**Product**
A trackless, battery-powered transfer cart for 3 t loads, with a flat deck and a fixed ramp at one end. The operator walks beside it with a radio handset.

**Who needs it**
Line integrators supply it to factories as part of a production line. It moves machines, dies and assemblies between bays where rails can't be laid. The factory's own fitters look after it.

**Load and duty**
- 3,000 kg, standing on at least 500 × 500 mm, its centre up to 250 mm from the deck's middle
- 20 m/min, both ways; slopes up to 5%
- 6 hours of loaded driving on the level per charge
- Stops within 0.2 m

**Size and mass**
- Deck 2,000 × 2,000 mm, no higher than 500 mm
- Overall length up to 3,000 mm
- Ground clearance at least 40 mm
- Own mass up to 1,750 kg; slung from a 2 t hoist for delivery

**Site**
- Indoor concrete, dusty, 0 to 40 °C
- The floor may be twisted by 12 mm between the wheels of one end
- Turns round from standstill, without shunting, within a 6 m circle
- Docks are steps 120 mm high; the ramp's end passes over them
- Away from a dock, the ramp's end bears 450 kg
- Chargers: 48 V, 25 A, with an 80 A connector and two pilot contacts

**Safety and service**
- Emergency stop on the cart and on the handset
- Senses obstacles across its path, both ways
- Battery ventilation to IEC 62485-3
- The battery comes out with a 500 kg hoist, without unloading the deck

**Making**
- 100 carts a year
- Built by a steel fabrication shop; the volume doesn't pay for press tools, and frames are welded by hand

---

**What the wheels must do**

1. **Gross load.** The pieces add up to about 1,540 kg, so I size for 4.5 t gross. At 3% rolling resistance that takes 1.3 kN, and a 5% slope adds 2.2 kN. On two driven wheels of 125 mm radius, 3.5 kN × 0.125 m / 2 is 220 N m each.

2. **Steering by two driven wheels.** They run at different speeds, and two casters follow. The cart turns about the middle of its driven axle. The farthest point, the ramp's corner, is 2,355 mm behind that and 1,000 mm aside, so the circle is 5.1 m. An axle steered to 45 degrees would use the whole 6 m. Driven wheels amidships would turn in 3.8 m, but need casters at both ends, which can lift them off a twisted floor.

3. **Driven wheels at the lamp end.** The ramp closes the rear and the lengthwise beams close the sides, so the battery must leave at the front. It fits between the two gear motors; a caster beam there would block it.

**Keeping four wheels on a twisted floor**

4. **A rocker, not springs.** Both casters hang under one S355 box beam that rocks on a central pin. Springs would let the deck sink during loading. The beam swings freely for almost 14 mm of height between the casters; then rubber buffers meet their seats, and steel stops end the travel at 23 mm.

5. **Three-point loads.** With the payload 250 mm off centre in the worst direction, the lighter driven wheel keeps half of 2.08 t less 0.57 t, or 4.6 kN. The heavier bears half of 2.40 t plus 0.56 t, or 17 kN. A caster bears up to 16 kN, when both forks swing to one side.

6. **Pin and swivels.** The 40 mm pin is 42CrMo4 in two bronze bushes, their middles 163 mm apart. The casters' 30 kN can act 100 mm from the pin's middle, so one bush takes 30 × 181.5 / 163 = 33 kN, or 17 N/mm² on 40 × 50 mm. Each caster has 100 mm of trail, so its swivel sees 1.6 kN m. Two taper bearings with load centres 72 mm apart take that as 22 kN each, against a static rating of 116 kN.

**Driving and stopping**

7. **Gear motor.** A 1.2 kW, 48 V motor gives 7.6 N m. Through 50:1 at 90% that is 340 N m at the wheel, against 220 needed. A spin from rest takes an estimated 350 N m; the controller allows 600, the reducer's rating.

8. **The reducer carries no weight.** Each wheel sits midway between two pillow blocks 200 mm apart. The shaft then sees 8.5 kN × 100 mm, about 60 N/mm² at its 55 mm keyed seat. A wheel hung on the reducer would load the reducer's bearings with all 17 kN. A torque arm with a rubber bush holds the case.

9. **Brakes.** 15 N m on each motor is 750 N m at the wheel. At the arm's 220 mm lever that is 3.4 kN, on a bush rated 6 kN. The reducer must accept 900 N m in such a stop.

**A low deck that bears 3 t**

10. **Frame.** An 8 mm S235 deck is the top flange of two lengthwise box beams. Cross channels stand 318 mm apart, so a 500 mm load always covers one, and stiffeners share it with the next. If two channels share 3 t, each sees 4.5 kN m, about 155 N/mm² at a clip hole, with the deck's help. A load centred over one channel can put 61% on it, or about 190, against a yield point of 235.

11. **Edges.** Folded bands and rolled corner posts close the deck's edge. Skirts of 2 mm sheet unscrew for service. Four 20 mm lugs take shackles through pockets in the skirts.

**The ramp's free end**

12. **Short and steep.** The ramp projects 630 mm at 25 degrees. A longer one would be gentler but would tip the cart sooner. With the casters swung forward, about 1,540 kg × 0.6 m / 1.0 m = 920 kg on the tip lifts the front, so I rate it at 450 kg. The lip passes 12 mm above the dock, which catches it if the cart tips there. That lifts the braked wheels, so the ramp needs a hook to hold it to the dock, and each dock an eye.

**Battery and controls**

13. **Battery.** Twenty-four sealed 2 V, 180 Ah cells hold 8.6 kWh. Level driving takes about 0.7 kW, or 4.2 kWh in 6 hours. At 80% discharge and 80% aged capacity, 5.5 kWh remains usable. A deck hatch would mean unloading first, so the tray rolls out 720 mm, where its lifting ears stand clear of the deck.

14. **Gas.** About 100 cm² is needed. The cells lie almost wholly under three of the five bays, and each bay's notches give 22 cm² towards either side. One side alone would pass 3 × 22 = 66 cm², so both side bands have slots. On each side, three slots with 32 cm² together serve the front bay, and three more serve the next two. The narrowest places then pass 2 × (22 + 32) = 108 cm². The slots are 16 mm high; at 12 mm that would be 93 cm².

15. **Control box.** It is a drawer in the left side, drawn out 400 mm in two guide channels, while its conduits follow in rolling loops. The stop button, the handset's stop and the charging interlock each break the feed of the contactor and both brakes.

16. **Cables.** Traction leads are 25 mm² for 60 A. Motor cables run in conduit under the cross channels. None crosses a joint that moves in driving.

17. **Sensors.** One looks forward from the front band, one rearward through the ramp's nose tube. Holding the DOCK button passes over the rear one and limits reverse to 3 m/min.

**How the pieces are made**

- Plates: laser-cut, some tapped or reamed. Bands, beam flanges, tray and box are folded too, with inside radii that standard tools give.
- Tubes and channels: sawn and drilled.
- Wheel cores: sand-cast steel. Driven and caster wheels share one pattern, which 400 castings a year repay; the shape needs draft and turning stock.
- Treads: polyurethane, cured onto the cores.
- Shafts, pins, hubs and spacers: turned; drive shafts and rocker pin also ground.
- Bought: motors, reducers, bearings, cells, buffers, switchgear, sensors, lamp and handset.

**Assembly and service**

1. Weld the frame upside down on the deck, then bands, sills and ramp; paint.
2. Build each drive unit on the bench. Bolt it under the frame on two dowels, which square the axle.
3. Bolt the swivel heads to the rocker, fit the forks, raise the beam and push in the pin. The buffers stand 6 mm clear, so the pin goes in unloaded.
4. Fit sensors, control box and conduits.
5. Hoist the battery's tail into its channels, roll it home and connect it.
6. Test with the wheels raised, fit the skirts, then test at 3 t.

**Check against the brief**

- 3 t load: to be tested, the cross channels above all.
- 20 m/min: met; it takes 25.5 rpm at the wheel, and the motor gives 30.
- 5% slope: met; 220 of 340 N m, or about 270 on one wheel with the load 250 mm aside.
- 6 hours' driving: to be tested; 4.2 of 5.5 kWh estimated. At 0 °C the cells give about a fifth less, or 4.4 kWh, so the test must be run cold, and larger cells found if it falls short.
- Stop within 0.2 m: to be tested; about 0.12 m estimated on the slope.
- Deck: met; 2,000 × 2,000 mm, 450 mm high.
- Length: met, 2,680 mm over the front sensor.
- Ground clearance: met, 50 mm.
- Mass: about 1,540 kg estimated, under the 1,750 allowed and the hoist's 2 t; to be weighed, and the lugs proof-loaded.
- 12 mm floor twist: met as drawn with the load central, almost 14 mm free. A 12 mm twist leaves 0.8 mm at the buffers, less than hand welding holds, so shims must set their gap. With the load far aside, the treads' squash uses up some of that; to be tested.
- 6 m circle: 5.1 m, but missed from standstill with the load far aside. The spin needs 2.8 kN at the tread, so at a friction of 0.5 the wheel must bear 5.6 kN. Beyond about 230 mm aside, or sooner if the load is also rearward, it doesn't, and the turn must begin rolling. That is the price of a free rocker. Does the buyer accept a rolling start with such loads, or shall I work out twin-wheel casters, which swivel more easily but cost more? Dust can lower the friction, and even a central load needs about 0.27, so it has to be measured on the buyer's floor.
- 120 mm dock: met on a level floor, 12 mm clear less the treads' squash. On a floor twisted by 12 mm, a corner of the lip hangs 8 mm lower, which leaves 4 mm less the squash; to be tested, and the lip raised if it touches.
- Ramp end, 450 kg: tipping takes about twice that; the ramp's strength is to be tested. Near a corner, such a load leans the frame onto a buffer. At 25 degrees, 450 kg takes 1.9 kN to pull up, and 3 t from a dock 12.4 kN, so the ramp needs a winch, and the deck a removable anchor, for the heavier pull.
- Chargers: met; a matching socket behind the right skirt.
- Emergency stops: met, but the cart has only one button, on the left, and the circuit has no certified safety level. The right side needs a button too, and the circuit the performance level to ISO 13849-1 that a risk assessment asks for.
- Obstacles across the path: missed; each sensor watches one cone, not the full width. Each end needs a safety laser scanner that covers it; where the ramp's can sit has to be worked out.
- Ventilation: to be tested on charge; the bays over the cells pass 108 cm², and about 100 is needed.
- Battery removal: met; about 322 kg on the hoist.
- Dust, 0 to 40 °C: to be tested; the wheel bearings are sealed and the motors IP54, but the control box has no gasket and needs one.

The model below doesn't have the scanners, the second button and its circuit, the dock hook, the winch and its anchor, the buffers' shims or the box's gasket. I won't release it without them, nor until the buyer accepts the rolling start or the casters are changed.

design.py (build123d, millimetres) builds the pieces and their assembly, and ends with product, the parts list, where each made piece names the folder of its shop programs. Its other words: bodies: what moves as one, the first standing still; joins: how the copies of a body hold; joints: a tree, each at 0 in the pose drawn; stops: copies that meet at the end of a range; couples: gears, screws, belts and cables; rolls: how it runs on the floor; order: each copy with the way it comes from, and how far; show: about six seconds of the product at work; along: threaded on before the wire is fixed; bends: pressed aside as the other moves; carries: the load of its use; yearly: how many are made in a year; spec: the ratings, loads, sizes and flows of such a product; drives: what moves each axis; tools: tool points with their payload; unit: two parts of one bought reducer or screw; harnesses: wires and cables with their ends, holds and runs, cut to length. Part 1 of 4:

FILE: design.py
"""Trackless battery transfer cart, 3 t: two driven wheels at the lamp end, two casters on a rocker at the ramp end."""

from math import cos, hypot, isclose, radians, sin, sqrt, tan, atan2, degrees

from build123d import *


X, Y, Z = Vector(1, 0, 0), Vector(0, 1, 0), Vector(0, 0, 1)
SIDES = (-1, 1)  # left, right
CLEAR = {3: 3.2, 4: 4.5, 5: 5.5, 6: 6.6, 8: 9, 10: 11, 12: 13.5, 16: 17.5}
PITCH = {3: 0.5, 4: 0.7, 5: 0.8, 6: 1, 8: 1.25, 10: 1.5, 12: 1.75, 16: 2}
LEAD_IN = 1
WELD_PLAY = 0.3
SEAT_GRIP = 0.035  # bearing housings are bored to P7
RIVET_NUT = {6: (9, 12, 4), 8: (11, 15, 5)}  # hole, length as set, depth at which the thread begins
LOCK_WASHER = {10: (10.7, 16.6, 2.5), 12: (13, 25.4, 3.4), 16: (17, 30.7, 3.4)}  # DIN 25201: bore, diameter, thickness
LOCK_T = {d: size[2] for d, size in LOCK_WASHER.items()}
DOWEL = (8, 35)  # ISO 2338 m6, in holes reamed H7

# ---- Body
HALF = 1000
DECK_Z, SILL_Z = 450, 50
DECK_T = 8
UNDER_Z = DECK_Z - DECK_T
CORNER_R = 45
FLAT = HALF - CORNER_R
BAND_Z, BAND_T = 365, 5
INNER = HALF - BAND_T
BAND_LINE = [(-CORNER_R, -BAND_T / 2), (-BAND_T / 2, -BAND_T / 2), (-BAND_T / 2, BAND_Z - DECK_Z)]
WALL_LINE = [*BAND_LINE[:2], (-BAND_T / 2, SILL_Z - DECK_Z)]

# ---- Gas way: the sealed cells need 3.6 m3/h of air on charge, or 100 cm2 (IEC 62485-3). It comes in under the sills and leaves every bay
# close under the deck, by notches in stiffeners and beam webs and slots in both side bands; the three bays over the cells pass 108 cm2
GAS_NOTCH, GAS_NOTCH_Y = (110, 44), (-755, -440, -250, 90, 415)
GAS_SLOT, GAS_SLOT_Z, GAS_SLOT_Y, GAS_SLOT_PITCH = (70, 16), 423, (-700, -350, 0, 350, 700), 100

# ---- Skirts
SKIRT_T, SEAM_GAP = 2, 2
SKIRT_TOP = BAND_Z - SEAM_GAP
SKIRT_BACK = HALF - SKIRT_T
SEAM_Y = 350
SCREW_TOP, SCREW_LOW = 338, 66
SCREW_SEAM, SCREW_END, SCREW_FRONT, SCREW_SIDE = 12, 940, 476, 651
POCKET_Y, POCKET_W, POCKET_Z, POCKET_R = 527, 170, 283, 12
VENT_Y, VENT_Z = 718, 186
VENT_HUB, VENT_RING, VENT_RIM, VENT_SLOT = 50, (64, 86), 113, 6
VENT_HALF, VENT_TOP, VENT_KNEE, VENT_NOTCH = 132, 78, 42, (64, 27)
WINDOW_Y, WINDOW_Z, WINDOW = 410, 122, (80, 28)
TAB_T, TAB_W, TAB_H = 6, 30, 40

# ---- Ramp: welded on; the free tip bears 450 kg, half of what tips the empty cart, and rests on a dock under more
RAMP_ANGLE, RAMP_RUN, RAMP_HALF, RAMP_T = 25, 620, 992, 8
RAMP_RISE = RAMP_RUN * tan(radians(RAMP_ANGLE))
LEDGE_Z, LEDGE_T, LEDGE_W, LEDGE_LAP = 137, 5, 60, 25
LIP_FROM, LIP_TO = 520, 630
CHEEK_X, RUNNER_X, NOSE_Y = 976, 970, 545
RAMP_TUBE = (40, 40, 3)
RAMP_TUBE_Z = LEDGE_Z - LEDGE_T - RAMP_TUBE[1] / 2
RAMP_RIB_X = (-790, -263, 263, 790)

WEB_T, HEAVY_T, PAD_T, SNIPE = 8, 16, 20, 8
BEAM_IN, BEAM_OUT, FLANGE_W, FLANGE_R = 740, 840, 116, 12
BEAM_X = (BEAM_IN + BEAM_OUT) / 2
BEAM_END_Z, BELLY_Z, BELLY_Y, KNEE_Y = 315, 252, 300, 440
FLANGE_LINE = [(y, z + WEB_T / 2 - UNDER_Z) for y, z in (
    (-INNER, BEAM_END_Z), (-KNEE_Y, BEAM_END_Z), (-BELLY_Y, BELLY_Z), (BELLY_Y, BELLY_Z), (KNEE_Y, BEAM_END_Z), (INNER, BEAM_END_Z))]
RIB_H = 107
CHANNEL = (80, 45, 6)
CROSS_Z = UNDER_Z - CHANNEL[0]
BAY = 312
CROSS_Y = [-INNER + BAY + k * (BAY + CHANNEL[2]) for k in range(4)]
STIFFENER_X, STIFFENER_H = 330, 70
OUTRIGGER_Y = (-850, -175, 175, 850)
LUG_OUT, LUG_Z, LUG_EYE, LUG_RIM = 988, 300, 36, 42
SILL, RAIL = (40, 30, 3), (80, 30, 4)
FLOOR_Z = SILL_Z + SILL[1]
SILL_MID, SILL_AT = SILL_Z + SILL[1] / 2, SKIRT_BACK - SILL[0] / 2
RAIL_X, RAIL_FROM, RAIL_TO = 336, SILL[0] - SKIRT_BACK, WINDOW_Y + SILL[0]
RAIL_IN, RAIL_OUT = RAIL_X - RAIL[0] / 2, RAIL_X + RAIL[0] / 2
TIE_Y, TIE_L = 242, SKIRT_BACK - SILL[0] - RAIL_OUT
HANGER_X, HANGER_Y = RAIL_IN + SILL[1] / 2, [CROSS_Y[k] + CHANNEL[1] / 2 for k in (1, 3)]

# ---- Wheels
WHEEL_R, WHEEL_W, TREAD_T = 125, 120, 20
TREAD_CROWN = 400  # a loaded caster swivels at 105 N m, so a spin from rest takes 350 N m at each drive wheel
CORE_R, RIM_IN, HUB_R, CORE_WEB, CORE_DRAFT = WHEEL_R - TREAD_T, 88, 52, 28, 2
END_PLATE_D, END_PLATE_T, END_TAP = 62, 8, 27

# ---- Drive units
TRACK, DRIVE_Y = 1500, -725
WHEEL_X = TRACK / 2
SEAT_D, JOURNAL_D, COLLAR_D, QUILL_BORE, SLIP = 55, 50, 65, 40, 0.02
WHEEL_KEY, QUILL_KEY, MOTOR_KEY = (16, 10, 100, 6), (12, 8, 100, 5), (8, 7, 40, 4)  # DIN 6885: width, height, length, depth in the shaft
BLOCK_X, BLOCK_H, BLOCK_BOLTS, BLOCK_BASE = 100, 57.2, 159, (21, 206, 60)  # pillow block UCP210
INSERT_SHORT, INSERT_LONG, INSERT_D, SET_SCREW_AT = 19, 32.6, 62.5, 26
GEAR_X, GEAR_HALF, QUILL_HALF, QUILL_D, GEAR_PCD = -227, 70, 83, 60, 100
GEAR_R, GEAR_REACH, GEAR_OFFSET, RATIO = 75, 190, 35, 50
SHAFT_FROM, SHAFT_TO = GEAR_X - QUILL_HALF + 1, BLOCK_X + 32
SHAFT_STEPS = [(QUILL_BORE - SLIP, GEAR_X + QUILL_HALF), (JOURNAL_D - SLIP, INSERT_SHORT - BLOCK_X), (COLLAR_D, -WHEEL_W / 2),
               (SEAT_D, WHEEL_W / 2 - 1), (JOURNAL_D - SLIP, SHAFT_TO)]
FLANGE_D, FLANGE_T, SPIGOT_D, MOTOR_PCD, MOTOR_SHAFT = 200, 12, 130, 165, 24  # IEC 90 B5
MOTOR_R, MOTOR_L, MOTOR_OUTLET = 64, 190, (105, 150)
PAD = (260, 330)
PAD_Z = BEAM_END_Z - PAD_T
UNIT_BOLTS = [(x, y) for x in (-90, -50, 20, 65) for y in (-143, 143)]
UNIT_DOWELS = [(-15, s * 143) for s in SIDES]  # one jig across the frame reams both pads, which squares the axles
BLOCK_DOWELS = [(21, s * 88) for s in SIDES]  # each housing is reamed in a jig that locates on its bore
GUSSET_Y = 110
FOOT_Z, FOOT = WHEEL_R + BLOCK_H, (60, 210)
BRACKET_TOP = PAD_Z - HEAVY_T
BRACKET_H = BRACKET_TOP - FOOT_Z - PAD_T
ARM_T, ARM_EYE, ARM_EYE_R = 12, (-190, 110), 35  # the brake's 750 N m is 3.4 kN at the eye
ARM_X = GEAR_X + GEAR_HALF + ARM_T / 2
BUSH_D, BUSH_L, BUSH_GRIP, BUSH_SLEEVE = 45, 40, 0.05, (16.2, 24, 46)  # the inner sleeve stands out, and the lugs clamp it alone
LUG_R, LUG_HOLE, LUG_PLAY, LUG_LAND, BRACKET_EAR = 30, 16.5, 0.2, 8, (130, 120)
LUG_IN = BUSH_SLEEVE[2] / 2 + LUG_PLAY
LEVER_L, LEVER_AT, LEVER_DROP = 180, 33, 25  # the brake's hand release, behind the front wheel skirt
LEVER_KNEE, LEVER_RAKE = 78, 35  # it is cranked forward, which leaves room for fingers before the box guide at the end of its 12 degrees

# ---- Casters
CASTER_X, CASTER_Y, TRAIL = 650, -DRIVE_Y, 100
AXLE_D, BALL_D, BALL_W, CORE_BORE = 40, 80, 18, 70  # bearing 6208
FORK_IN, SPACER_D, AXLE_HEAD = 68, 50, (55, 10)
FORK_PLAY = 0.3  # each side, for fitting; the end bolt draws the legs onto the spacers, and they are drawn unbent
FORK_OUT = FORK_IN + HEAVY_T
CROWN_Z, CROWN_FROM, CROWN_TO = 260, -62, TRAIL + 15
CROWN_TOP = CROWN_Z + PAD_T
LEG_EYE, LEG_TOP = 42, [(y - TRAIL, CROWN_Z - WHEEL_R) for y in (CROWN_FROM + 10, CROWN_TO - 10)]
TAPER, CUP_W = (55, 90, 23), 17.5
CONE_Z, NUT_Z = 291, 369
KINGPIN_SPIGOT, KINGPIN_FLANGE, KINGPIN_SHOULDER, KINGPIN_THREAD, KINGPIN_TOP = 60, (90, 8), 66, 50, 385
LOCK_NUT = (70, 14)
HEAD_Z, HEAD_TOP, HEAD_D, HEAD_BORE = 290, 376, 110, 82
HEAD_SEATS = (CONE_Z + TAPER[2] - HEAD_Z, HEAD_TOP - NUT_Z + TAPER[2])  # depths, below and above
CASTER_PLATE, CASTER_TOP = (150, 220), 320
GREASE_Z = (CONE_Z + NUT_Z) / 2
CASTER_BOLTS = [(x, y) for x in (-51, 51) for y in (-88, 88)]  # from below; the fork is swung aside for each

# ---- Rocker
# It swings freely for 14 mm of height between the casters, so the frame stands on three points and a twisted floor takes no load off a drive wheel.
# The lighter one keeps 3.4 kN, empty or with the centre of 3 t within 300 mm of the middle. Further over, a rubber buffer of 3 kN/mm catches the beam,
# and is 3.3 mm shorter when the steel stop meets, at 23 mm.
ROCK, PIVOT_Z = 1, 290
ROCKER_TOP, ROCKER_LOW, ROCKER_IN, ROCKER_T, ROCKER_END = 403, 225, HEAD_D / 2 + 2, 16, 718
ROCKER_KEEL, ROCKER_KNEE = Vector(100, 0, ROCKER_LOW), Vector(CASTER_X - CASTER_PLATE[0] / 2 - 2, 0, CASTER_TOP + PAD_T)
BUFFER, BUFFER_STUD, BUFFER_X = (75, 25), 37, 530  # 6 mm under its seat while the beam is level, so the pin goes in and out unloaded
CLEVIS, BULKHEAD_END_Z, BULKHEAD_LOW = 120, 322, 230
PIN_D, PIN_PLAY, PIN_FROM, PIN_TO, KEEPER_DEPTH = 40, 0.05, -CLEVIS - 36, CLEVIS + 22, 6
HUB_D, HUB_BORE, HUB_HALF = 80, 50, CLEVIS - 16
PIVOT_BOSS = (66, 26)
BEARING_L, BEARING_FLANGE, BEARING_GRIP = 50, (64, 5), 0.08
BEARING_BORE = PIN_D + 0.1  # closes by 0.06 as the bush is pressed in
KEEPER, KEEPER_BOLT = (130, 36), 47
KEEPER_Z = PIVOT_Z + PIN_D / 2 - KEEPER_DEPTH + KEEPER[1] / 2
STOP_H, BUFFER_SEAT = 31, (100, 2 * CLEVIS)
STOP_X = (UNDER_Z - STOP_H - PIVOT_Z - (ROCKER_TOP - PIVOT_Z) / cos(radians(ROCK))) / tan(radians(ROCK)) - HEAVY_T / 2

# ---- Battery: 24 sealed cells, four by six, that need no watering
# The tray rolls out at the front, over two rollers at the sill. Two more at its tail run in channels, which guide it and hold it level as far as
# the stop bolts. There the four ears round its centre of gravity stand 90 and 250 mm outside the deck. A hoist takes the weight by a four-leg sling;
# only then do the bolts come out, and the hoist carries the tail out of the channels. It goes back the same way, tail first over the sill rollers.
CELL, CELL_PITCH, POST, POST_D, POST_H = (130, 145, 215), (131, 146), (18, 48), 22, 10  # a low-built cell, sized from its capacity
TRAY_T, TRAY_IN, TRAY_END, TRAY_HALF = 4, 264, 439, 500
TRAY_Y, TRAY_Z, TRAY_TRAVEL = -450, FLOOR_Z + 5, 720
TRAY_FRONT, TRAY_TAIL = TRAY_Y - TRAY_HALF, TRAY_HALF - 28
CELL_Z = TRAY_Z + TRAY_T
CELL_TOP = CELL_Z + CELL[2]
TRAY_LINE = [(s * (TRAY_IN + TRAY_T / 2), z) for s, z in ((-1, CELL[2] + TRAY_T), (-1, TRAY_T / 2), (1, TRAY_T / 2), (1, CELL[2] + TRAY_T))]
TRAY_EAR, TRAY_EAR_Y, HOOK_HOLE = (30, 20), 80, 25  # an ear's radius, and the height of its hole above the cells
TRAY_END_LINE = [(TRAY_T / 2, 0), (TRAY_T / 2, CELL[2] - TRAY_T / 2), (34, CELL[2] - TRAY_T / 2)]
ROLLER_R, ROLLER_W, ROLLER_STUD, ROLLER_THREAD = 17.5, 18, (16, 32.5), 17  # cam follower KR35
TRACK_SECTION, TRACK_Z, TRACK_BEVEL, TRACK_BOLT = (50, 25, 6), 125, 60, 15
TRACK_L = HANGER_Y[1] + SILL[0] / 2 - TRAY_FRONT
TRACK_STOP = TRAY_HALF + TRAY_TAIL - TRAY_TRAVEL - ROLLER_R - 10 / 2
SILL_ROLLER = Vector(259, RAIL_FROM + 23, TRAY_Z - ROLLER_R)
TAIL_ROLLER = Vector(TRAY_IN + TRAY_T, TRAY_Y + TRAY_TAIL, TRACK_Z - TRACK_SECTION[0] / 2 + TRACK_SECTION[2] + ROLLER_R)
ROLLER_PAD, ROLLER_LUG, TRAY_FLARE = (48, 48, 12), (50, 32), (25, 44)
PULL_BAR, PULL_Z = (2 * HANGER_X + SILL[1], 30, 12), 250
STRAP_W, STRAP_T, STRAP_BOLT = 30, 5, 23
LINK_W, LINK_T, FUSE_T, FUSED_LINK = 20, 3, 1, 9
LINK_L = hypot(2 * POST[0], CELL_PITCH[1] - 2 * POST[1])
CELL_CHAIN = [(1, 3), (1, 4), (1, 5), *((0, r) for r in range(5, -1, -1)), (1, 0), (1, 1), (1, 2),
              (2, 2), (2, 1), (2, 0), *((3, r) for r in range(6)), (2, 5), (2, 4), (2, 3)]  # column and row, from minus to plus
PLUG, PLUG_CENTRES, PLUG_TAIL = (80, 55, 25), 28.6, 20  # SB175 housing
PLUG_SCREWS = [(PLUG_TAIL - PLUG[0] / 2 + u, 0) for u in (0, PLUG_CENTRES)]  # one behind the other, through the web between the poles
CHARGE_SOCKET = (PLUG[0], 51, PLUG[2])  # SBE80 housing
SOCKET_PAD = (70, 60, 12)
BATTERY_PLUG = Vector(0, TRAY_Y - TRAY_END - TRAY_T - SOCKET_PAD[2], 170)
CHARGE_PLUG = Vector(INNER - PLUG[0] / 2, WINDOW_Y, FLOOR_Z + SILL[1])

# ---- Control box: a drawer in the left side
BOX_T, BOX_FRONT, BOX_BACK, BOX_HALF, BOX_H, BOX_LIP = 2, -962, -425, 250, 160, 16
BOX_L, BOX_X = BOX_BACK - BOX_FRONT, (BOX_FRONT + BOX_BACK) / 2
BOX_SIDE = [(BOX_HALF - BOX_T / 2, BOX_T / 2), (BOX_HALF - BOX_T / 2, BOX_H - BOX_T / 2), (BOX_HALF - BOX_LIP, BOX_H - BOX_T / 2)]
BOX_LINE = [(-u, z) for u, z in BOX_SIDE[::-1]] + BOX_SIDE
BOX_TONGUE, BOX_SCREW_Y = 30, 110
BOX_SCREWS = [(-SILL_AT, s * BOX_SCREW_Y) for s in SIDES]
BOX_FOOT, CLEAT_Y = 239, 232
CLEAT_X, CLEAT, CLEAT_NOSE = BOX_BACK + BOX_TONGUE + 4, (40, 24), 22
BOX_TRAVEL, GUIDE_L, GUIDE_BOLT, WING = 400, 375, 17, (12, 32)  # wings on the gland plate run in two channels, up to their stop bolts
GUIDE_Y, GUIDE_Z = BOX_HALF + 2 + TRACK_SECTION[1], FLOOR_Z + TRACK_SECTION[0] / 2
GUIDE_STOP = INNER + BOX_BACK - BOX_TRAVEL - 8 / 2
HANDLE, HANDLE_Z = (96, 34, 10), 114  # centres, height, bar
PANEL_X, PANEL_Z, PANEL_HOLE = BOX_FRONT - BOX_T, 160, 22.5
STOP_Y, GAUGE_Y, RESET_Y, KEY_Y, PENDANT_Y, ISOLATOR_Y = 180, 105, 35, -20, -80, -175
STOP_Z, MUSHROOM_H = 192, 34  # the mushroom ends 2 inside the skirt's face: a palm reaches it in the open recess, and a door post passes
GAUGE_D, ISOLATOR, ISOLATOR_SCREW, AERIAL = 52, (72, 56), 48, (222, 200)
LID_LINE = [(-BOX_T / 2, -22), (-BOX_T / 2, BOX_T / 2), (BOX_L + 12, BOX_T / 2)]
LID_SCREW_Y, LID_SCREW_Z, LID_TONGUE = 120, 226, 40
PANEL_NUTS = [(s * LID_SCREW_Y, LID_SCREW_Z) for s in SIDES] + [(ISOLATOR_Y + s * ISOLATOR_SCREW, PANEL_Z) for s in SIDES]
GLAND_T = 4
GLANDS = {"front": (-105, 165), "battery": (-180, 125), "left": (-212, 205), "right": (20, 200), "charge": (150, 125)}
PLATE_T, PLATE = 8, (490, 460)
PLATE_Z = FLOOR_Z + BOX_T + PLATE_T
PLATE_STUDS = [(-915, -110), (-915, 205), (-470, -145), (-470, 205)]
FOOT_T, TERMINAL_H = 5, 50
TERMINAL_Z = PLATE_Z + TERMINAL_H
CONTROLLER, CONTROLLER_AT = (150, 110, 42), [(-615, -50), (-615, 70)]
PLUS_X, MINUS_X, PHASE_X, PHASE_Y, SOCKET_X, SOCKET_Y = -25, 15, 60, 28, -58, 22
CONTACTOR, CONTACTOR_AT, CONTACTOR_POLE = (64, 62, 44), (-658, -150), 18
MAIN_FUSE, MAIN_FUSE_AT, FUSE_POLE = (80, 52, 30), (-580, -200), 25
FUSE_BLOCK, FUSE_BLOCK_AT, BLOCK_POLE = (64, 100, 44), (-785, -130), 20
RECEIVER, RECEIVER_AT = (90, 76, 36), (-800, 188)
CONVERTER, CONVERTER_AT = (90, 76, 30), (-630, 188)
RESISTOR, RESISTOR_AT = (50, 38, 16), (-690, -208)
UNITS = [(CONTROLLER, CONTROLLER_AT[0]), (CONTROLLER, CONTROLLER_AT[1]), (CONTACTOR, CONTACTOR_AT), (MAIN_FUSE, MAIN_FUSE_AT),
         (FUSE_BLOCK, FUSE_BLOCK_AT), (RECEIVER, RECEIVER_AT), (CONVERTER, CONVERTER_AT), (RESISTOR, RESISTOR_AT)]
UNIT_SCREWS = [(x + s * (size[0] / 2 - 8), y + s * (size[1] / 2 - 5)) for size, (x, y) in UNITS for s in SIDES]
BOARD, BOARD_AT, PILLAR_H = (110, 180, 1.6), (-785, 40), 10
BOARD_HOLES = [(u * (BOARD[0] / 2 - 5), v * (BOARD[1] / 2 - 5)) for u in SIDES for v in (-1, 0, 1)]

# ---- Conduit and its clips
CONDUIT_BORE, CONDUIT_D, GLAND_D, CLIP_T, CLIP_REACH = 20, 27, 25, 2, 23
CLIP_RISE = CONDUIT_D / 2 + CLIP_T
BEAM_CLIP_X, BEAM_CLIP_Y = (-690, -642, -360, -90, 180, 450), 25
TIE_CLIP_X, TIE_CLIP_Y, RAIL_CLIP_Y = (-200, 225, 650), -10, -780
LOOP_X, LOOP_BAR, LOOP_HOLES = -575, (40, BAY + CHANNEL[2] - CHANNEL[1]), (-58, -3, 52)  # rolling loops let the control box draw out
TIE_BAR, TIE_WINDOW, TIE_BAR_X, TIE_BAR_Y = (260, 60, 8), 10, (-110, 0, 110), -900
RIB_TIES, RIB_TIE_Z = (110, 230, 350), LEDGE_Z + WEB_T / 2  # the rear sensor's cable is tied along a rib of the ramp
MOUNT, MOUNT_Y = (28, 28, 6), (TRAY_Y - 130, TRAY_Y - 290)
SILL_MOUNTS = [((SILL_AT, y), Y) for y in (600, 810)] + [((x, INNER - SILL[0] / 2), X) for x in (810, 590, 370)]

# ---- Lamp, obstacle sensors and handset
LAMP_X, LAMP_Z, LAMP_D, LAMP_H, LAMP_BASE, LAMP_STUD = 187, 400, 68, 46, 10, 18
DOME_THREAD = (56, 8)
SENSOR_X, SENSOR_Z, SENSOR, SENSOR_OUT = -290, 410, (44, 42, 16), 29
SENSOR_SCREWS, BRACKET_SCREWS, BRACKET_T = [(-15, 13), (15, -13)], (-12, 12), 4
SENSOR_LINE = [(BRACKET_T / 2, -12), (BRACKET_T / 2, (SENSOR[2] + BRACKET_T) / 2), (SENSOR_OUT + SENSOR[1] / 2, (SENSOR[2] + BRACKET_T) / 2)]
BRACKET_SCREW_Z = SENSOR_Z - 4
SENSOR_BOOT, BOOT_L = Vector(SENSOR[0] / 2, 5), 9
GROMMET_X, GROMMET_D = -236, 9
# The rear sensor is screwed through the ramp's nose tube, its lens just inside the face that meets a dock. It is set to 1 m: its cone of 4 degrees
# each way passes the lip, takes in the lip's height from 0.2 m beyond it, and ends above the floor
NOSE_SENSOR, NOSE_PITCH, NOSE_PLUG, NOSE_NUT = (18, 62), 1, (12, 12), (24, 4)  # M18 x 1 barrel with an M12 connector
NOSE_WINDOW, NOSE_RECESS = 20, 2
NOSE_LENS = Vector(-GROMMET_X, HALF + NOSE_Y + RAMP_TUBE[0] / 2 - NOSE_RECESS, RAMP_TUBE_Z)
HANDSET, HANDSET_AT, HANDSET_TURN, HANDSET_SPLIT = (140, 54, 44), (-818, -792), -20, 22
HANDSET_SCREWS, HANDSET_SEAT = [(u, s * 17) for u in (-32, 58) for s in SIDES], HANDSET_SPLIT - 4

# ---- Tapped holes and rivet nuts of the frame, in each piece's own x and y
FRONT_SCREWS = [s * u for s in SIDES for u in (SCREW_SEAM, SCREW_FRONT, SCREW_END)]
SIDE_SCREWS = [s * u for s in SIDES for u in (SEAM_Y - SCREW_SEAM, SEAM_Y + SCREW_SEAM, SCREW_SIDE, SCREW_END)]
TAB_TAPS = [(0, SCREW_TOP - BAND_Z + TAB_H / 2)]
SEAM_TAPS = [(s * SCREW_SEAM, TAB_TAPS[0][1]) for s in SIDES]
RAIL_NUTS = [(RAIL_CLIP_Y - (RAIL_FROM + RAIL_TO) / 2, 0, 6)]
HANGER_NUTS = [(PULL_Z - (UNDER_Z + FLOOR_Z) / 2, 0, 8)]
LOOP_TAPS = [(0, v) for v in LOOP_HOLES]
REAR_TIE_NUTS = [(x + PLUG[0] / 2, TIE_CLIP_Y, 6) for x in TIE_CLIP_X]
SEAT_NUTS = [(*spot, 6) for spot in PLUG_SCREWS]
FOOT_TAPS = [(0, s * BLOCK_BOLTS / 2) for s in SIDES]
KEEPER_TAPS = [(s * KEEPER_BOLT, KEEPER_Z - PIVOT_Z) for s in SIDES]

# ---- Plugs of the control board: use, place, and the net on each pin
COMMANDS = ("FWD", "REV", "LEFT", "RIGHT")
BOARD_PLUGS = {
    "J1": ("supply", (44, 74), ("+24V_IN", "GND")),
    "J2": ("receiver", (-44, 30), ("RADIO", "GND", *COMMANDS, "STOP1", "STOP2", "LOOP", "START", "DOCK")),
    "J3": ("pendant", (-44, -45), ("+24V_OUT", "STOP3", "STOP2", "STOP1", *COMMANDS[::-1], "RADIO", "DOCK")),
    "J4": ("panel", (-44, 66), ("+24V", "STOP1", "LOOP", "START")),
    "J5": ("left controller", (44, -17), ("GND", "RUN_L", "DIR_L", "SPEED_L", "FAULT_L", "+24V")),
    "J6": ("right controller", (44, 30.5), ("GND", "RUN_R", "DIR_R", "SPEED_R", "FAULT_R", "+24V")),
    "J7": ("contactor", (44, -73), ("SAFE", "CLOSE_LOW", "+24V_OUT", "OPEN")),
    "J8": ("left brake", (44, -36), ("BRAKE_L", "GND")),
    "J9": ("right brake", (44, 11), ("BRAKE_R", "GND")),
    "J10": ("lamp and front sensor", (44, -53), ("+24V_OUT", "WARN_LOW", "+24V_OUT", "GND", "FRONT_CLEAR")),
    "J11": ("charger pilot and rear sensor", (44, 56), ("+24V_OUT", "PILOT", "+24V_OUT", "GND", "REAR_CLEAR")),
}


# ======== Shapes that many pieces share

LOW = (Align.CENTER, Align.CENTER, Align.MIN)
HIGH = (Align.CENTER, Align.CENTER, Align.MAX)
HANGING = (Align.CENTER, Align.MAX)


def polar(r, angle):
    return r * cos(radians(angle)), r * sin(radians(angle))


def bolt_circle(d):
    return [polar(d / 2, 45 + 90 * k) for k in range(4)]


def at(origin, z=Z, x=None):
    """A place: where the piece's origin lies, and where its z and x point."""
    return Location(Plane(origin, x if x is not None else (Y if abs(z.X) > 0.9 else X), z))


def turned(outline):
    """A solid of revolution about z, from its outline as (radius, z)."""
    with BuildPart() as p:
        with BuildSketch(Plane.XZ):
            Polygon(*outline, align=None)
        revolve(axis=Axis.Z)
    return p.part


def stepped(start, steps, c=LEAD_IN):
    """The outline of a shaft from its steps (diameter, end), with a lead-in on each outer corner."""
    outline = [(0, start)]
    for k, (d, end) in enumerate(steps):
        r = d / 2
        outline += [(r - c, start), (r, start + c)] if k == 0 or d > steps[k - 1][0] else [(r, start)]
        outline += [(r, end - c), (r - c, end)] if k == len(steps) - 1 or d > steps[k + 1][0] else [(r, end)]
        start = end
    return outline + [(0, start)]


def sleeve(bore, d, length, c=0.5):
    a, b = bore / 2, d / 2
    return turned([(a + c, 0), (b - c, 0), (b, c), (b, length - c), (b - c, length), (a + c, length), (a, length - c), (a, c)])


def tube(section, length):
    """Rectangular hollow section along x."""
    w, h, wall = section
    with BuildPart() as p:
        with BuildSketch(Plane.YZ):
            RectangleRounded(w, h, 1.5 * wall)
            RectangleRounded(w - 2 * wall, h - 2 * wall, 0.5 * wall, mode=Mode.SUBTRACT)
        extrude(amount=length / 2, both=True)
    return p.part


def channel(section, length):
    """Channel along x from 0, with its back on z = 0."""
    depth, flange, wall = section
    with BuildPart() as p:
        with BuildSketch(Plane.YZ):
            Rectangle(depth, flange, align=(Align.CENTER, Align.MIN))
            with Locations((0, wall)):
                Rectangle(depth - 2 * wall, flange, align=(Align.CENTER, Align.MIN), mode=Mode.SUBTRACT)
        extrude(amount=length)
    return p.part


def folded(line, t, radius, length):
    """Sheet folded along y; line is the middle of its thickness in x and z."""
    with BuildPart() as p:
        with BuildSketch(Plane.XZ):
            with BuildLine():
                FilletPolyline(*line, radius=radius + t / 2)
            trace(line_width=t)
        extrude(amount=length / 2, both=True)
    return p.part


def plate(size, t, holes=(), d=0, corner=0):
    """A rectangular plate about its middle, with holes of one size."""
    with BuildPart() as p:
        with BuildSketch() as s:
            Rectangle(*size)
            if corner:
                fillet(s.vertices(), corner)
            if holes:
                with Locations(*holes):
                    Circle(d / 2, mode=Mode.SUBTRACT)
        extrude(amount=t / 2, both=True)
    return p.part


def profile(outline, t):
    with BuildPart() as p:
        with BuildSketch():
            Polygon(*outline, align=None)
        extrude(amount=t / 2, both=True)
    return p.part


def blind_tap(d, depth, floor=None):
    """The room of a blind tapped hole, from z = 0 down."""
    core, floor = (d - PITCH[d]) / 2, floor or depth + 3 * PITCH[d]
    return turned([(0, 0), (d / 2, 0), (d / 2, -depth), (core, -depth), (core, -floor), (0, -floor - 0.6 * core)])


def arc_slot(r0, r1, a0, a1):
    inner, outer = ([polar(r, a) for a in (a0, (a0 + a1) / 2, a1)] for r in (r0, r1))
    return Face(Wire([Edge.make_three_point_arc(*outer), Edge.make_line(outer[2], inner[2]),
                      Edge.make_three_point_arc(*inner[::-1]), Edge.make_line(inner[0], outer[0])]))


def keyway_top(d, key):
    return d / 2 + key[1] - key[3] + 0.3


# ======== Deck and edge

def make_deck_plate():
    return plate((2 * FLAT, 2 * FLAT), DECK_T)


def edge_band():
    return folded(BAND_LINE, BAND_T, BAND_T, 2 * FLAT)


def make_vent_band():
    with BuildPart() as p:
        add(edge_band())
        with BuildSketch(Plane.YZ):
            with Locations(*[(y, GAS_SLOT_Z - DECK_Z) for y in GAS_SLOT_Y]):
                with GridLocations(GAS_SLOT_PITCH, 0, 3, 1):
                    SlotOverall(*GAS_SLOT)
        extrude(amount=-BAND_T, mode=Mode.SUBTRACT)
    return p.part


def make_front_band():
    with BuildPart() as p:
        add(edge_band())
        with BuildSketch(Plane.YZ):
            with Locations((LAMP_X, LAMP_Z - DECK_Z)):
                Circle(16.5 / 2)
            with Locations((GROMMET_X, SENSOR_Z - DECK_Z)):
                Circle(GROMMET_D / 2)
            with Locations(*[(SENSOR_X + u, BRACKET_SCREW_Z - DECK_Z) for u in BRACKET_SCREWS]):
                Circle(4 / 2)
        extrude(amount=-BAND_T, mode=Mode.SUBTRACT)
    return p.part


def make_rear_wall():
    with BuildPart() as p:
        add(folded(WALL_LINE, BAND_T, BAND_T, 2 * FLAT))
        with BuildSketch(Plane.YZ):
            with Locations((GROMMET_X, RIB_TIE_Z - DECK_Z)):
                Circle(GROMMET_D / 2)
        extrude(amount=-BAND_T, mode=Mode.SUBTRACT)
    return p.part


def make_corner_post():
    with BuildPart() as p:
        extrude(arc_slot(CORNER_R - BAND_T, CORNER_R, 0, 90), DECK_Z - SILL_Z, dir=Z)
    return p.part


def make_corner_cap():
    with BuildPart() as p:
        with BuildSketch():
            Circle(CORNER_R - BAND_T)
            Rectangle(CORNER_R, CORNER_R, align=Align.MIN, mode=Mode.INTERSECT)
        extrude(amount=DECK_T / 2, both=True)
    return p.part


# ======== Frame

def make_beam_web():
    with BuildPart() as p:
        with BuildSketch() as s:
            Polygon(*[(y, z + WEB_T / 2) for y, z in FLANGE_LINE], (INNER, 0), (-INNER, 0), align=None)
            chamfer(s.vertices().group_by(Axis.Y)[-1], SNIPE)
            with Locations(*[(y, 0) for y in GAS_NOTCH_Y]):
                SlotOverall(*GAS_NOTCH, mode=Mode.SUBTRACT)
        extrude(amount=WEB_T / 2, both=True)
        add(make_beam_flange(), rotation=(-90, 0, 0), mode=Mode.SUBTRACT)
    return p.part


def make_beam_flange():
    return folded(FLANGE_LINE, WEB_T, FLANGE_R, FLANGE_W)


def make_beam_rib():
    return plate((BEAM_OUT - BEAM_IN - 2 * WEB_T, RIB_H), WEB_T, corner=SNIPE)


def make_cross_beam():
    with BuildPart() as p:
        with Locations((-BEAM_IN, 0)):
            add(channel(CHANNEL, 2 * BEAM_IN))
        with Locations(*[at((x, CHANNEL[0] / 2, BEAM_CLIP_Y), Y) for x in BEAM_CLIP_X]):
            Hole(6 / 2, CHANNEL[2])
    return p.part


def make_stiffener():
    cope = CHANNEL[1] - CHANNEL[2] + 2
    with BuildPart() as p:
        with BuildSketch():
            Polygon((0, -STIFFENER_H), (BAY, -STIFFENER_H), (BAY, 0), (cope, 0), (cope, -SNIPE), (0, -SNIPE), align=None)
            with Locations((BAY - 30 - GAS_NOTCH[0] / 2, 0)):
                SlotOverall(*GAS_NOTCH, mode=Mode.SUBTRACT)
        extrude(amount=WEB_T / 2, both=True)
    return p.part


def make_rear_stiffener():
    length = INNER - CASTER_Y - CLEVIS - HEAVY_T
    return profile([(0, -RIB_H), (length, -RIB_H), (length, -SNIPE), (length - SNIPE, 0), (0, 0)], WEB_T)


def make_outrigger():
    length = INNER - BEAM_OUT
    return profile([(0, -RIB_H), (length, -STIFFENER_H), (length, -SNIPE), (length - SNIPE, 0), (0, 0)], WEB_T)


def make_lifting_lug():
    reach, depth = LUG_OUT - BEAM_OUT, UNDER_Z - LUG_Z
    band, edge = INNER - BEAM_OUT, BAND_Z - UNDER_Z  # it backs the band down to the edge that the sling bears on
    with BuildPart() as p:
        with BuildSketch() as s:
            Polygon((0, -RIB_H), (reach / 2, -depth), (reach, -depth), (reach, edge - band + reach), (band, edge),
                    (band, -SNIPE), (band - SNIPE, 0), (0, 0), align=None)
            fillet(s.vertices().group_by(Axis.Y)[0], 25)
            with Locations((reach - LUG_RIM, LUG_RIM - depth)):
                Circle(LUG_EYE / 2, mode=Mode.SUBTRACT)
        extrude(amount=PAD_T / 2, both=True)
    return p.part


def make_bulkhead():
    half = [(x, z - PIVOT_Z) for x, z in ((120, BULKHEAD_LOW), (480, BULKHEAD_END_Z), (BEAM_IN - 2 * SNIPE, BULKHEAD_END_Z),
                                          (BEAM_IN, BULKHEAD_END_Z + 2 * SNIPE), (BEAM_IN, UNDER_Z))]
    with BuildPart() as p:
        with BuildSketch():
            Polygon(*half, *[(-x, z) for x, z in half[::-1]], align=None)
            Circle((PIVOT_BOSS[0] + WELD_PLAY) / 2, mode=Mode.SUBTRACT)
            with Locations(*KEEPER_TAPS):
                Circle(10 / 2, mode=Mode.SUBTRACT)
        extrude(amount=HEAVY_T / 2, both=True)
    return p.part


def make_pivot_boss():
    return sleeve(PIN_D, *PIVOT_BOSS)


def make_rocker_stop():
    return plate((2 * CLEVIS, STOP_H), HEAVY_T)


def make_buffer_seat():
    return plate(BUFFER_SEAT, WEB_T)


def dowelled(piece, spots):
    with BuildPart() as p:
        add(piece)
        with Locations(*spots):
            Hole(DOWEL[0] / 2)
    return p.part


def make_drive_pad():
    return dowelled(plate(PAD, PAD_T, UNIT_BOLTS, 12, corner=10), UNIT_DOWELS)


def make_pad_gusset():
    reach, depth, cope = BEAM_IN - WHEEL_X + PAD[0] / 2 - SNIPE, UNDER_Z - BEAM_END_Z, 24
    return profile([(cope, -depth), (reach, -depth), (reach - 40, 0), (0, 0), (0, cope - depth)], HEAVY_T)


def drilled_tube(section, length, top=(), side=()):
    """A tube with holes for rivet nuts: (x, y, thread) in its top wall, (x, z, thread) in its -y wall."""
    w, h, wall = section
    with BuildPart() as p:
        add(tube(section, length))
        for x, y, d in top:
            with Locations((x, y, h / 2)):
                Hole(RIVET_NUT[d][0] / 2, wall + 2)
        for x, z, d in side:
            with Locations(at((x, -w / 2, z), -Y)):
                Hole(RIVET_NUT[d][0] / 2, wall + 2)
    return p.part


def make_front_sill():
    return drilled_tube(SILL, 2 * FLAT, side=[(u, SCREW_LOW - SILL_MID, 6) for u in FRONT_SCREWS])


def make_side_sill():
    return drilled_tube(SILL, 2 * FLAT, [(s * BOX_SCREW_Y, 0, 6) for s in SIDES], [(u, SCREW_LOW - SILL_MID, 6) for u in SIDE_SCREWS])


def make_rear_sill():
    return tube(SILL, 2 * FLAT)


def make_battery_rail():
    return drilled_tube(RAIL, RAIL_TO - RAIL_FROM, RAIL_NUTS)


def make_hanger():
    return tube(SILL, CROSS_Z - FLOOR_Z)


def make_front_hanger():
    return drilled_tube(SILL, UNDER_Z - FLOOR_Z, side=HANGER_NUTS)


def make_floor_tie():
    return tube(SILL, TIE_L)


def make_rear_tie():
    return drilled_tube(SILL, 2 * INNER - PLUG[0], REAR_TIE_NUTS)


def make_socket_seat():
    return drilled_tube(RAIL, PLUG[0], SEAT_NUTS)


def make_skirt_tab():
    return plate((TAB_W, TAB_H), TAB_T, TAB_TAPS, 6)


def make_seam_tab():
    return plate((TAB_W + 2 * SCREW_SEAM, TAB_H), TAB_T, SEAM_TAPS, 6)


def make_box_cleat():
    gap = BOX_T + 1
    return profile([(0, 0), (CLEAT[0], 0), CLEAT, (-CLEAT_NOSE, CLEAT[1]), (-CLEAT_NOSE, gap + 5), (10 - CLEAT_NOSE, gap), (0, gap)], WEB_T)


def make_box_guide():
    with BuildPart() as p:
        add(channel(TRACK_SECTION, GUIDE_L))
        with Locations(at((GUIDE_STOP, 0, GUIDE_BOLT), Y)):
            Hole(8 / 2)
    return p.part


def make_tray_track():
    depth, flange, _ = TRACK_SECTION
    with BuildPart() as p:
        add(channel(TRACK_SECTION, TRACK_L))
        with BuildSketch(Plane.XZ):  # lead-in
            Polygon((0, 0), (flange * tan(radians(TRACK_BEVEL)), flange), (0, flange), align=None)
        extrude(amount=depth, both=True, mode=Mode.SUBTRACT)
        with Locations(at((TRACK_STOP, 0, TRACK_BOLT), Y)):
            Hole(CLEAR[10] / 2)
    return p.part


def make_tray_guide():
    return profile([(0, 0), (TRAY_FLARE[0], -TRAY_FLARE[1]), (SILL[1], -TRAY_FLARE[1]), (SILL[1], 0)], HEAVY_T)


def make_roller_lug():
    with BuildPart() as p:
        with BuildSketch():
            with Locations((RAIL_FROM - SILL_ROLLER.Y, SILL_Z - SILL_ROLLER.Z)):
                Rectangle(*ROLLER_LUG, align=Align.MIN)
            Circle(ROLLER_STUD[0] / 2, mode=Mode.SUBTRACT)
        extrude(amount=HEAVY_T / 2, both=True)
    return p.part


def make_loop_bar():
    return plate(LOOP_BAR, CHANNEL[2], LOOP_TAPS, 6)


def make_tie_bar():
    with BuildPart() as p:
        add(plate(TIE_BAR[:2], TIE_BAR[2]))
        with BuildSketch(Plane((0, TIE_BAR[2] + (TIE_WINDOW - TIE_BAR[1]) / 2, 0))):
            with Locations(*[(x, 0) for x in TIE_BAR_X]):
                RectangleRounded(TIE_WINDOW + 4, TIE_WINDOW, 2)
        extrude(amount=TIE_BAR[2], both=True, mode=Mode.SUBTRACT)
    return p.part


# ======== Ramp

def make_ramp_plate():
    return plate((2 * RAMP_HALF, hypot(RAMP_RUN, RAMP_RISE)), RAMP_T)


def ramp_web(root):
    toe = 24
    return profile([(root, 0), (RAMP_RUN - toe, 0), (RAMP_RUN - toe, RAMP_RISE * toe / RAMP_RUN), (root, RAMP_RISE * (1 - root / RAMP_RUN))], WEB_T)


def make_ramp_cheek():
    return ramp_web(sqrt(CORNER_R ** 2 - (CHEEK_X - WEB_T / 2 - FLAT) ** 2) - CORNER_R)


def make_ramp_rib():
    with BuildPart() as p:
        add(ramp_web(0))
        with BuildSketch():  # windows for cable ties
            with Locations(*[(u, WEB_T + TIE_WINDOW / 2) for u in RIB_TIES]):
                RectangleRounded(TIE_WINDOW + 4, TIE_WINDOW, 2)
        extrude(amount=WEB_T, both=True, mode=Mode.SUBTRACT)
    return p.part


def make_ramp_ledge():
    with BuildPart() as p:
        with BuildSketch():
            with Locations((0, LIP_FROM)):
                Rectangle(LEDGE_W, LIP_FROM + LEDGE_LAP, align=Align.MAX)
            RectangleRounded(HALF, HALF, CORNER_R, align=Align.MAX, mode=Mode.SUBTRACT)
        extrude(amount=LEDGE_T / 2, both=True)
    return p.part


def make_ramp_lip():
    return plate((2 * HALF, LIP_TO - LIP_FROM), LEDGE_T)


RUNNER_L = NOSE_Y - RAMP_TUBE[0] / 2


def make_ramp_runner():
    return tube(RAMP_TUBE, RUNNER_L)


def make_nose_tube():
    w, _, wall = RAMP_TUBE
    with BuildPart() as p:
        add(tube(RAMP_TUBE, 2 * INNER))
        for e, d in zip(SIDES, (NOSE_SENSOR[0], NOSE_WINDOW)):  # thread and window for the rear sensor
            with Locations(at((NOSE_LENS.X, e * w / 2, 0), Y * e)):
                Hole(d / 2, wall + 2)
    return p.part


# ======== Skirts

def skirt(start, end, screws):
    """A plain skirt between two seams; y is the height above the floor."""
    with BuildPart() as p:
        with BuildSketch():
            with Locations(((start + end) / 2, SKIRT_TOP)):
                RectangleRounded(end - start - SEAM_GAP, SKIRT_TOP - SILL_Z, 2, align=HANGING)
            with Locations(*[(u, z) for u in screws if start < u < end for z in (SCREW_LOW, SCREW_TOP)]):
                Circle(CLEAR[6] / 2, mode=Mode.SUBTRACT)
        extrude(amount=SKIRT_T / 2, both=True)
    return p.part


def make_front_skirt():
    return skirt(0, FLAT, FRONT_SCREWS)


def make_middle_skirt():
    return skirt(-SEAM_Y, SEAM_Y, SIDE_SCREWS)


def make_panel_skirt():
    with BuildPart() as p:
        add(make_middle_skirt())
        with BuildSketch():
            with Locations((0, FLOOR_Z + BOX_H + 8)):
                RectangleRounded(2 * BOX_HALF + 12, BOX_H + 8, 5, align=HANGING)
        extrude(amount=SKIRT_T, both=True, mode=Mode.SUBTRACT)
    return p.part


def make_wheel_skirt():
    bridge, w = VENT_NOTCH[0] / 2 + 10, VENT_SLOT
    shoulder = [(bridge, VENT_TOP - w), (VENT_HALF - w, VENT_TOP - w), (VENT_HALF - w, VENT_KNEE + 3), (VENT_RIM, VENT_KNEE - 7),
                (VENT_RIM + 4, VENT_KNEE - 12), (VENT_HALF, VENT_KNEE), (VENT_HALF, VENT_TOP), (bridge, VENT_TOP)]
    with BuildPart() as p:
        add(skirt(SEAM_Y, FLAT, SIDE_SCREWS))
        with BuildSketch():  # lifting pocket
            with Locations((POCKET_Y, DECK_Z)):
                RectangleRounded(POCKET_W, DECK_Z - POCKET_Z, POCKET_R, align=HANGING)
        with BuildSketch(Plane((VENT_Y, VENT_Z, 0))):  # wheel-shaped vent
            Polygon(*shoulder, align=None)
            add(arc_slot(*VENT_RING, -87, 0))
            for a0, a1 in ((-73, -47), (-43, 13)):
                add(arc_slot(VENT_RIM - w, VENT_RIM, a0, a1))
            mirror(about=Plane.YZ)
            add(arc_slot(VENT_RIM - w, VENT_RIM, -103, -77))
            Circle(VENT_HUB / 2)
            with Locations((0, VENT_TOP)):
                Rectangle(*VENT_NOTCH, align=HANGING)
        extrude(amount=SKIRT_T, both=True, mode=Mode.SUBTRACT)
    return p.part


def make_socket_skirt():
    with BuildPart() as p:
        add(make_wheel_skirt())
        with BuildSketch():
            with Locations((WINDOW_Y, WINDOW_Z)):
                RectangleRounded(*WINDOW, 2)
        extrude(amount=SKIRT_T, both=True, mode=Mode.SUBTRACT)
    return p.part


# ======== Wheels

def wheel_casting(stock=0):
    """Hub, web and rim; with stock, as cast."""
    face, web, slope = WHEEL_W / 2 + stock, CORE_WEB / 2, tan(radians(CORE_DRAFT))
    lean, rise = (WHEEL_W / 2 - web) * slope, stock * slope
    half = [(0, face), (HUB_R - rise, face), (HUB_R + lean, web), (RIM_IN - lean, web), (RIM_IN + rise, face), (CORE_R + stock, face)]
    parting = [(CORE_R + stock + face * slope, 0)] if stock else []
    with BuildPart() as p:
        with BuildSketch(Plane.XZ) as s:
            Polygon(*half, *parting, *[(r, -z) for r, z in half[::-1]], align=None)
            fillet([v for v in s.vertices() if abs(abs(v.Y) - web) < 0.01], 8)
        revolve(axis=Axis.Z)
    return p.part


def make_drive_core():
    with BuildPart() as p:
        add(wheel_casting())
        Hole(SEAT_D / 2)
        chamfer(p.edges(Select.LAST).filter_by(GeomType.CIRCLE), LEAD_IN)
        Box(keyway_top(SEAT_D, WHEEL_KEY), WHEEL_KEY[0], WHEEL_W, align=(Align.MIN, Align.CENTER, Align.CENTER), mode=Mode.SUBTRACT)
    return p.part


def make_caster_core():
    face, r = WHEEL_W / 2, (BALL_D - SEAT_GRIP) / 2
    seat = [(0, face), (r + LEAD_IN, face), (r, face - LEAD_IN), (r, face - BALL_W), (CORE_BORE / 2, face - BALL_W)]
    with BuildPart() as p:
        add(wheel_casting())
        with BuildSketch(Plane.XZ):
            Polygon(*seat, *[(r, -z) for r, z in seat[::-1]], align=None)
        revolve(axis=Axis.Z, mode=Mode.SUBTRACT)
    return p.part


def make_tread():
    # Cast urethane rubber of 93 Shore A, good for 1900 kg at this size, cured on the blasted and primed rim
    face = WHEEL_W / 2
    edge = WHEEL_R - TREAD_CROWN + sqrt(TREAD_CROWN ** 2 - face ** 2)
    with BuildPart() as p:
        with BuildSketch(Plane.XZ) as s:
            with BuildLine():
                Polyline((edge, face), (CORE_R, face), (CORE_R, -face), (edge, -face))
                ThreePointArc((edge, -face), (WHEEL_R, 0), (edge, face))
            make_face()
            fillet(s.vertices().group_by(Axis.X)[-1], 6)
        revolve(axis=Axis.Z)
    return p.part


def make_end_plate():
    return sleeve(CLEAR[12], END_PLATE_D, END_PLATE_T)

# ======== Drive units

def make_drive_shaft():
    with BuildPart() as p:
        add(turned(stepped(SHAFT_FROM, SHAFT_STEPS)))
        for d, (w, h, length, depth), z in ((SEAT_D, WHEEL_KEY, 0), (QUILL_BORE, QUILL_KEY, GEAR_X)):
            with BuildSketch(Plane((d / 2 - depth, 0, z), Z, X)):
                SlotOverall(length, w)
            extrude(amount=h, mode=Mode.SUBTRACT)
        with Locations(at((0, 0, SHAFT_TO)), at((0, 0, SHAFT_FROM), -Z)):
            add(blind_tap(12, END_TAP), mode=Mode.SUBTRACT)
    return p.part


WHEEL_SPACER = (JOURNAL_D + 0.2, COLLAR_D, BLOCK_X - INSERT_SHORT - WHEEL_W / 2)


def make_wheel_spacer():
    return sleeve(*WHEEL_SPACER)


def make_bracket_top():
    with BuildPart() as p:
        with BuildSketch() as s:
            Rectangle(*PAD)
            with Locations((ARM_X - LUG_IN - HEAVY_T - LUG_LAND, ARM_EYE[0] - LUG_R - LUG_LAND)):  # ear for the torque lugs
                Rectangle(*BRACKET_EAR, align=Align.MIN)
            fillet(s.vertices(), 10)
            with Locations(*UNIT_BOLTS):
                Circle(CLEAR[12] / 2, mode=Mode.SUBTRACT)
        extrude(amount=HEAVY_T / 2, both=True)
    return dowelled(p.part, UNIT_DOWELS)


def make_bracket_web():
    with BuildPart() as p:
        with BuildSketch():
            Rectangle(FOOT[1], BRACKET_H)
            with Locations(*[(s * BLOCK_BOLTS / 2, -BRACKET_H / 2) for s in SIDES]):  # room for the bolt ends
                RectangleRounded(24, 24, 5, mode=Mode.SUBTRACT)
        extrude(amount=HEAVY_T / 2, both=True)
    return p.part


def make_bracket_end():
    return plate((PAD[0], BRACKET_H), HEAVY_T)


def make_bracket_foot():
    return dowelled(plate((FOOT[0], FOOT[1] + 3 * HEAVY_T), PAD_T, FOOT_TAPS, 16, corner=5), BLOCK_DOWELS)


def make_torque_lug():
    with BuildPart() as p:
        with BuildSketch():
            Circle(LUG_R)
            Rectangle(2 * LUG_R, BRACKET_TOP - WHEEL_R - ARM_EYE[1], align=(Align.CENTER, Align.MIN))
            Circle(LUG_HOLE / 2, mode=Mode.SUBTRACT)
        extrude(amount=HEAVY_T / 2, both=True)
    return p.part


def make_arm_bush():
    bore, d, length = BUSH_SLEEVE
    with BuildPart() as p:
        add(turned(stepped(-length / 2, [(d, -BUSH_L / 2), (BUSH_D + BUSH_GRIP, BUSH_L / 2), (d, length / 2)])))
        Hole(bore / 2)
    return p.part


def eye_outline(a, ra, b, rb):
    """The quadrilateral between the common tangents of two circles."""
    span = hypot(b[0] - a[0], b[1] - a[1])
    way, spread = degrees(atan2(b[1] - a[1], b[0] - a[0])), degrees(atan2(sqrt(span ** 2 - (ra - rb) ** 2), ra - rb))
    return [Vector(c) + Vector(polar(r, way + s * spread)) for c, r, s in ((a, ra, -1), (b, rb, -1), (b, rb, 1), (a, ra, 1))]


def make_torque_arm():
    hub, eye = GEAR_PCD / 2 + 17, ARM_EYE_R
    with BuildPart() as p:
        with BuildSketch():
            Polygon(*eye_outline((0, 0), hub, ARM_EYE, eye), align=None)
            Circle(hub)
            Circle(QUILL_D / 2 + 2, mode=Mode.SUBTRACT)
            with Locations(ARM_EYE):
                Circle(eye)
                Circle(BUSH_D / 2, mode=Mode.SUBTRACT)
            with Locations(*bolt_circle(GEAR_PCD)):
                Circle(CLEAR[10] / 2, mode=Mode.SUBTRACT)
        extrude(amount=ARM_T / 2, both=True)
    return p.part


def make_key(key):
    with BuildPart() as p:
        with BuildSketch():
            SlotOverall(key[2], key[0])
        extrude(amount=key[1])
    return p.part


def race(bore, d, start, end, track, gap=0):
    """An inner ring with the envelope of its balls."""
    a, b, w = bore / 2, d / 2 + gap, track / 2 + gap
    return turned([(a, start), (b, start), (b, -w), (b + track / 2, -w), (b + track / 2, w), (b, w), (b, end), (a, end)])


def make_pillow_block():
    thick, length, width = BLOCK_BASE
    with BuildPart() as p:
        with BuildSketch():
            Circle(56)
            Polygon((0, -56), (BLOCK_H, -60), (BLOCK_H, 60), (0, 56), align=None)
        extrude(amount=INSERT_SHORT - 1, both=True)
        with BuildSketch(Plane.YZ.offset(BLOCK_H)):
            RectangleRounded(length, width, 12)
            with Locations(*[(s * BLOCK_BOLTS / 2, 0) for s in SIDES]):
                SlotOverall(23, 20, mode=Mode.SUBTRACT)
            with Locations(*[(v, u) for u, v in BLOCK_DOWELS]):
                Circle(DOWEL[0] / 2, mode=Mode.SUBTRACT)
        extrude(amount=-thick)
        add(race(0, INSERT_D, -INSERT_LONG, INSERT_LONG, 12, 0.04), mode=Mode.SUBTRACT)
    return p.part


SET_SCREW_WAYS = [Vector(*polar(1, a)) for a in (120, 240)]


def make_pillow_insert():
    with BuildPart() as p:
        add(race(JOURNAL_D, INSERT_D, -INSERT_SHORT, INSERT_LONG, 12))
        with Locations(*[at(way * (INSERT_D / 2) + Z * SET_SCREW_AT, way, Z) for way in SET_SCREW_WAYS]):
            Hole(8 / 2, 10)
    return p.part


GEAR_INPUT = Plane((0, GEAR_REACH, GEAR_OFFSET), X, Y)


def make_reducer_case():
    wall = 12
    with BuildPart() as p:
        with BuildSketch(Plane.YZ) as outside:
            Circle(GEAR_R)
            Polygon((0, -GEAR_R), (80, -GEAR_R), (GEAR_REACH - FLANGE_T, -40), (GEAR_REACH - FLANGE_T, 110), (0, 110), polar(GEAR_R, 137), align=None)
        extrude(amount=GEAR_HALF - 5, both=True)
        Cylinder(GEAR_PCD / 2 + wall, 2 * GEAR_HALF, rotation=(0, 90, 0))
        with Locations(GEAR_INPUT):
            Cylinder(FLANGE_D / 2, FLANGE_T, align=HIGH)
            Hole(SPIGOT_D / 2, 4)
            Hole(20.04, 70)
            with Locations((0, 0, -28)):  # input bearing
                Cylinder(28.04, 16.1, mode=Mode.SUBTRACT)
            with Locations(*bolt_circle(MOTOR_PCD)):
                Hole(10 / 2, 22)
        with BuildSketch(Plane.YZ):  # oil room
            offset(outside.sketch_local, -wall, kind=Kind.INTERSECTION)
            Rectangle(2 * (GEAR_REACH - 55), FLANGE_D, mode=Mode.INTERSECT)
        extrude(amount=GEAR_HALF - 24, both=True, mode=Mode.SUBTRACT)
        for s in SIDES:
            with Locations(at((s * GEAR_HALF, 0, 0), X * s)):
                Hole(QUILL_D / 2 + 0.04, GEAR_HALF)
                with Locations(*bolt_circle(GEAR_PCD)):
                    Hole(10 / 2, 21)
    return p.part


def make_reducer_output():
    a, b, room = QUILL_BORE / 2, QUILL_D / 2, GEAR_HALF - 24.1
    with BuildPart() as p:  # hollow shaft with the bevel wheel
        add(turned([(a, -QUILL_HALF), (b, -QUILL_HALF), (b, -room), (b + 4, -room), (b + 4, -36), (b, -36), (b, 18.5), (54, 18.5), (60, 28),
                    (60, 38), (b + 4, 38), (b + 4, room), (b, room), (b, QUILL_HALF), (a, QUILL_HALF)]))
        Box(keyway_top(QUILL_BORE, QUILL_KEY), QUILL_KEY[0], 2 * QUILL_HALF, align=(Align.MIN, Align.CENTER, Align.CENTER), mode=Mode.SUBTRACT)
    return p.part


def make_reducer_input():
    a = MOTOR_SHAFT / 2
    with BuildPart() as p:  # input sleeve and pinion; the helical stages between them are left out
        add(turned([(a, -6), (20, -6), (20, -20), (28, -20), (28, -36), (20, -36), (20, -62), (a, -62), (a, -128), (19, -128), (17, -156), (0, -156), (0, -52), (a, -52)]))
        Box(keyway_top(MOTOR_SHAFT, MOTOR_KEY), MOTOR_KEY[0], 52, align=(Align.MIN, Align.CENTER, Align.MAX), mode=Mode.SUBTRACT)
    return p.part


def make_motor_stator():
    with BuildPart() as p:
        Cylinder(FLANGE_D / 2, FLANGE_T, align=LOW)
        Cylinder(SPIGOT_D / 2 - 0.02, 3.5, align=HIGH)
        with Locations(*bolt_circle(MOTOR_PCD)):
            Hole(CLEAR[10] / 2)
        Cylinder(MOTOR_R, MOTOR_L, align=LOW)
        with BuildSketch(Plane.XY.offset(35)):  # cooling fins
            with PolarLocations(MOTOR_R, 24, 7.5):
                Rectangle(14, 3)
        extrude(amount=MOTOR_L - 55)
        with Locations((MOTOR_R - 6, 0, MOTOR_OUTLET[1] - 25)):  # terminal box
            Box(68, 76, 80, align=(Align.MIN, Align.CENTER, Align.MAX))
        with Locations((MOTOR_OUTLET[0], 0, MOTOR_OUTLET[1])):
            Cylinder(14, 25, align=HIGH)
        Hole(12.54)
        with Locations((0, 0, 30)):
            Cylinder(36, MOTOR_L - 60, align=LOW, mode=Mode.SUBTRACT)
    return p.part


def make_motor_rotor():
    w, h, length, depth = MOTOR_KEY
    with BuildPart() as p:
        add(turned(stepped(-50, [(MOTOR_SHAFT, -4), (25, 30.1), (70, MOTOR_L - 30.1), (25, MOTOR_L + 1), (20, MOTOR_L + 72)], 0.4)))
        with BuildSketch(Plane((MOTOR_SHAFT / 2 - depth, 0, -27), Z, X)):
            SlotOverall(length, w)
        extrude(amount=h, mode=Mode.SUBTRACT)
    return p.part


def make_brake_disc():
    return turned([(10, 1), (18, 1), (18, 0.1), (47, 0.1), (47, 8.9), (18, 8.9), (18, 20), (10, 20)])


def make_brake_magnet():
    with BuildPart() as p:  # pressure plate and coil housing on three pillars
        add(turned([(22, 9), (62, 9), (62, 16), (58, 16), (58, 18), (62, 18), (62, 48), (22, 48)]))
        with PolarLocations(56, 3):
            Cylinder(5, 53, align=LOW)
    return p.part


def make_brake_lever():
    out, forward = polar(1, LEVER_RAKE)
    knee, way = Vector(LEVER_KNEE, 0, LEVER_AT), Vector(out, 0, -forward)
    root, tip = Vector(64, 0, LEVER_AT), knee + way * (LEVER_L - LEVER_KNEE)
    with BuildPart() as p:  # stirrup round the coil housing, rod and knob
        extrude(Pos(0, 0, LEVER_AT - 7) * arc_slot(62, 66, -100, 100), 14, dir=Z)
        with BuildLine():
            FilletPolyline(root, knee, tip, radius=16)
        with BuildSketch(Plane(root, Y, X)):
            Circle(4)
        sweep()
        with Locations(at(tip, way, Y)):
            add(turned(stepped(-30, [(20, 10)], 3)))
    return p.part
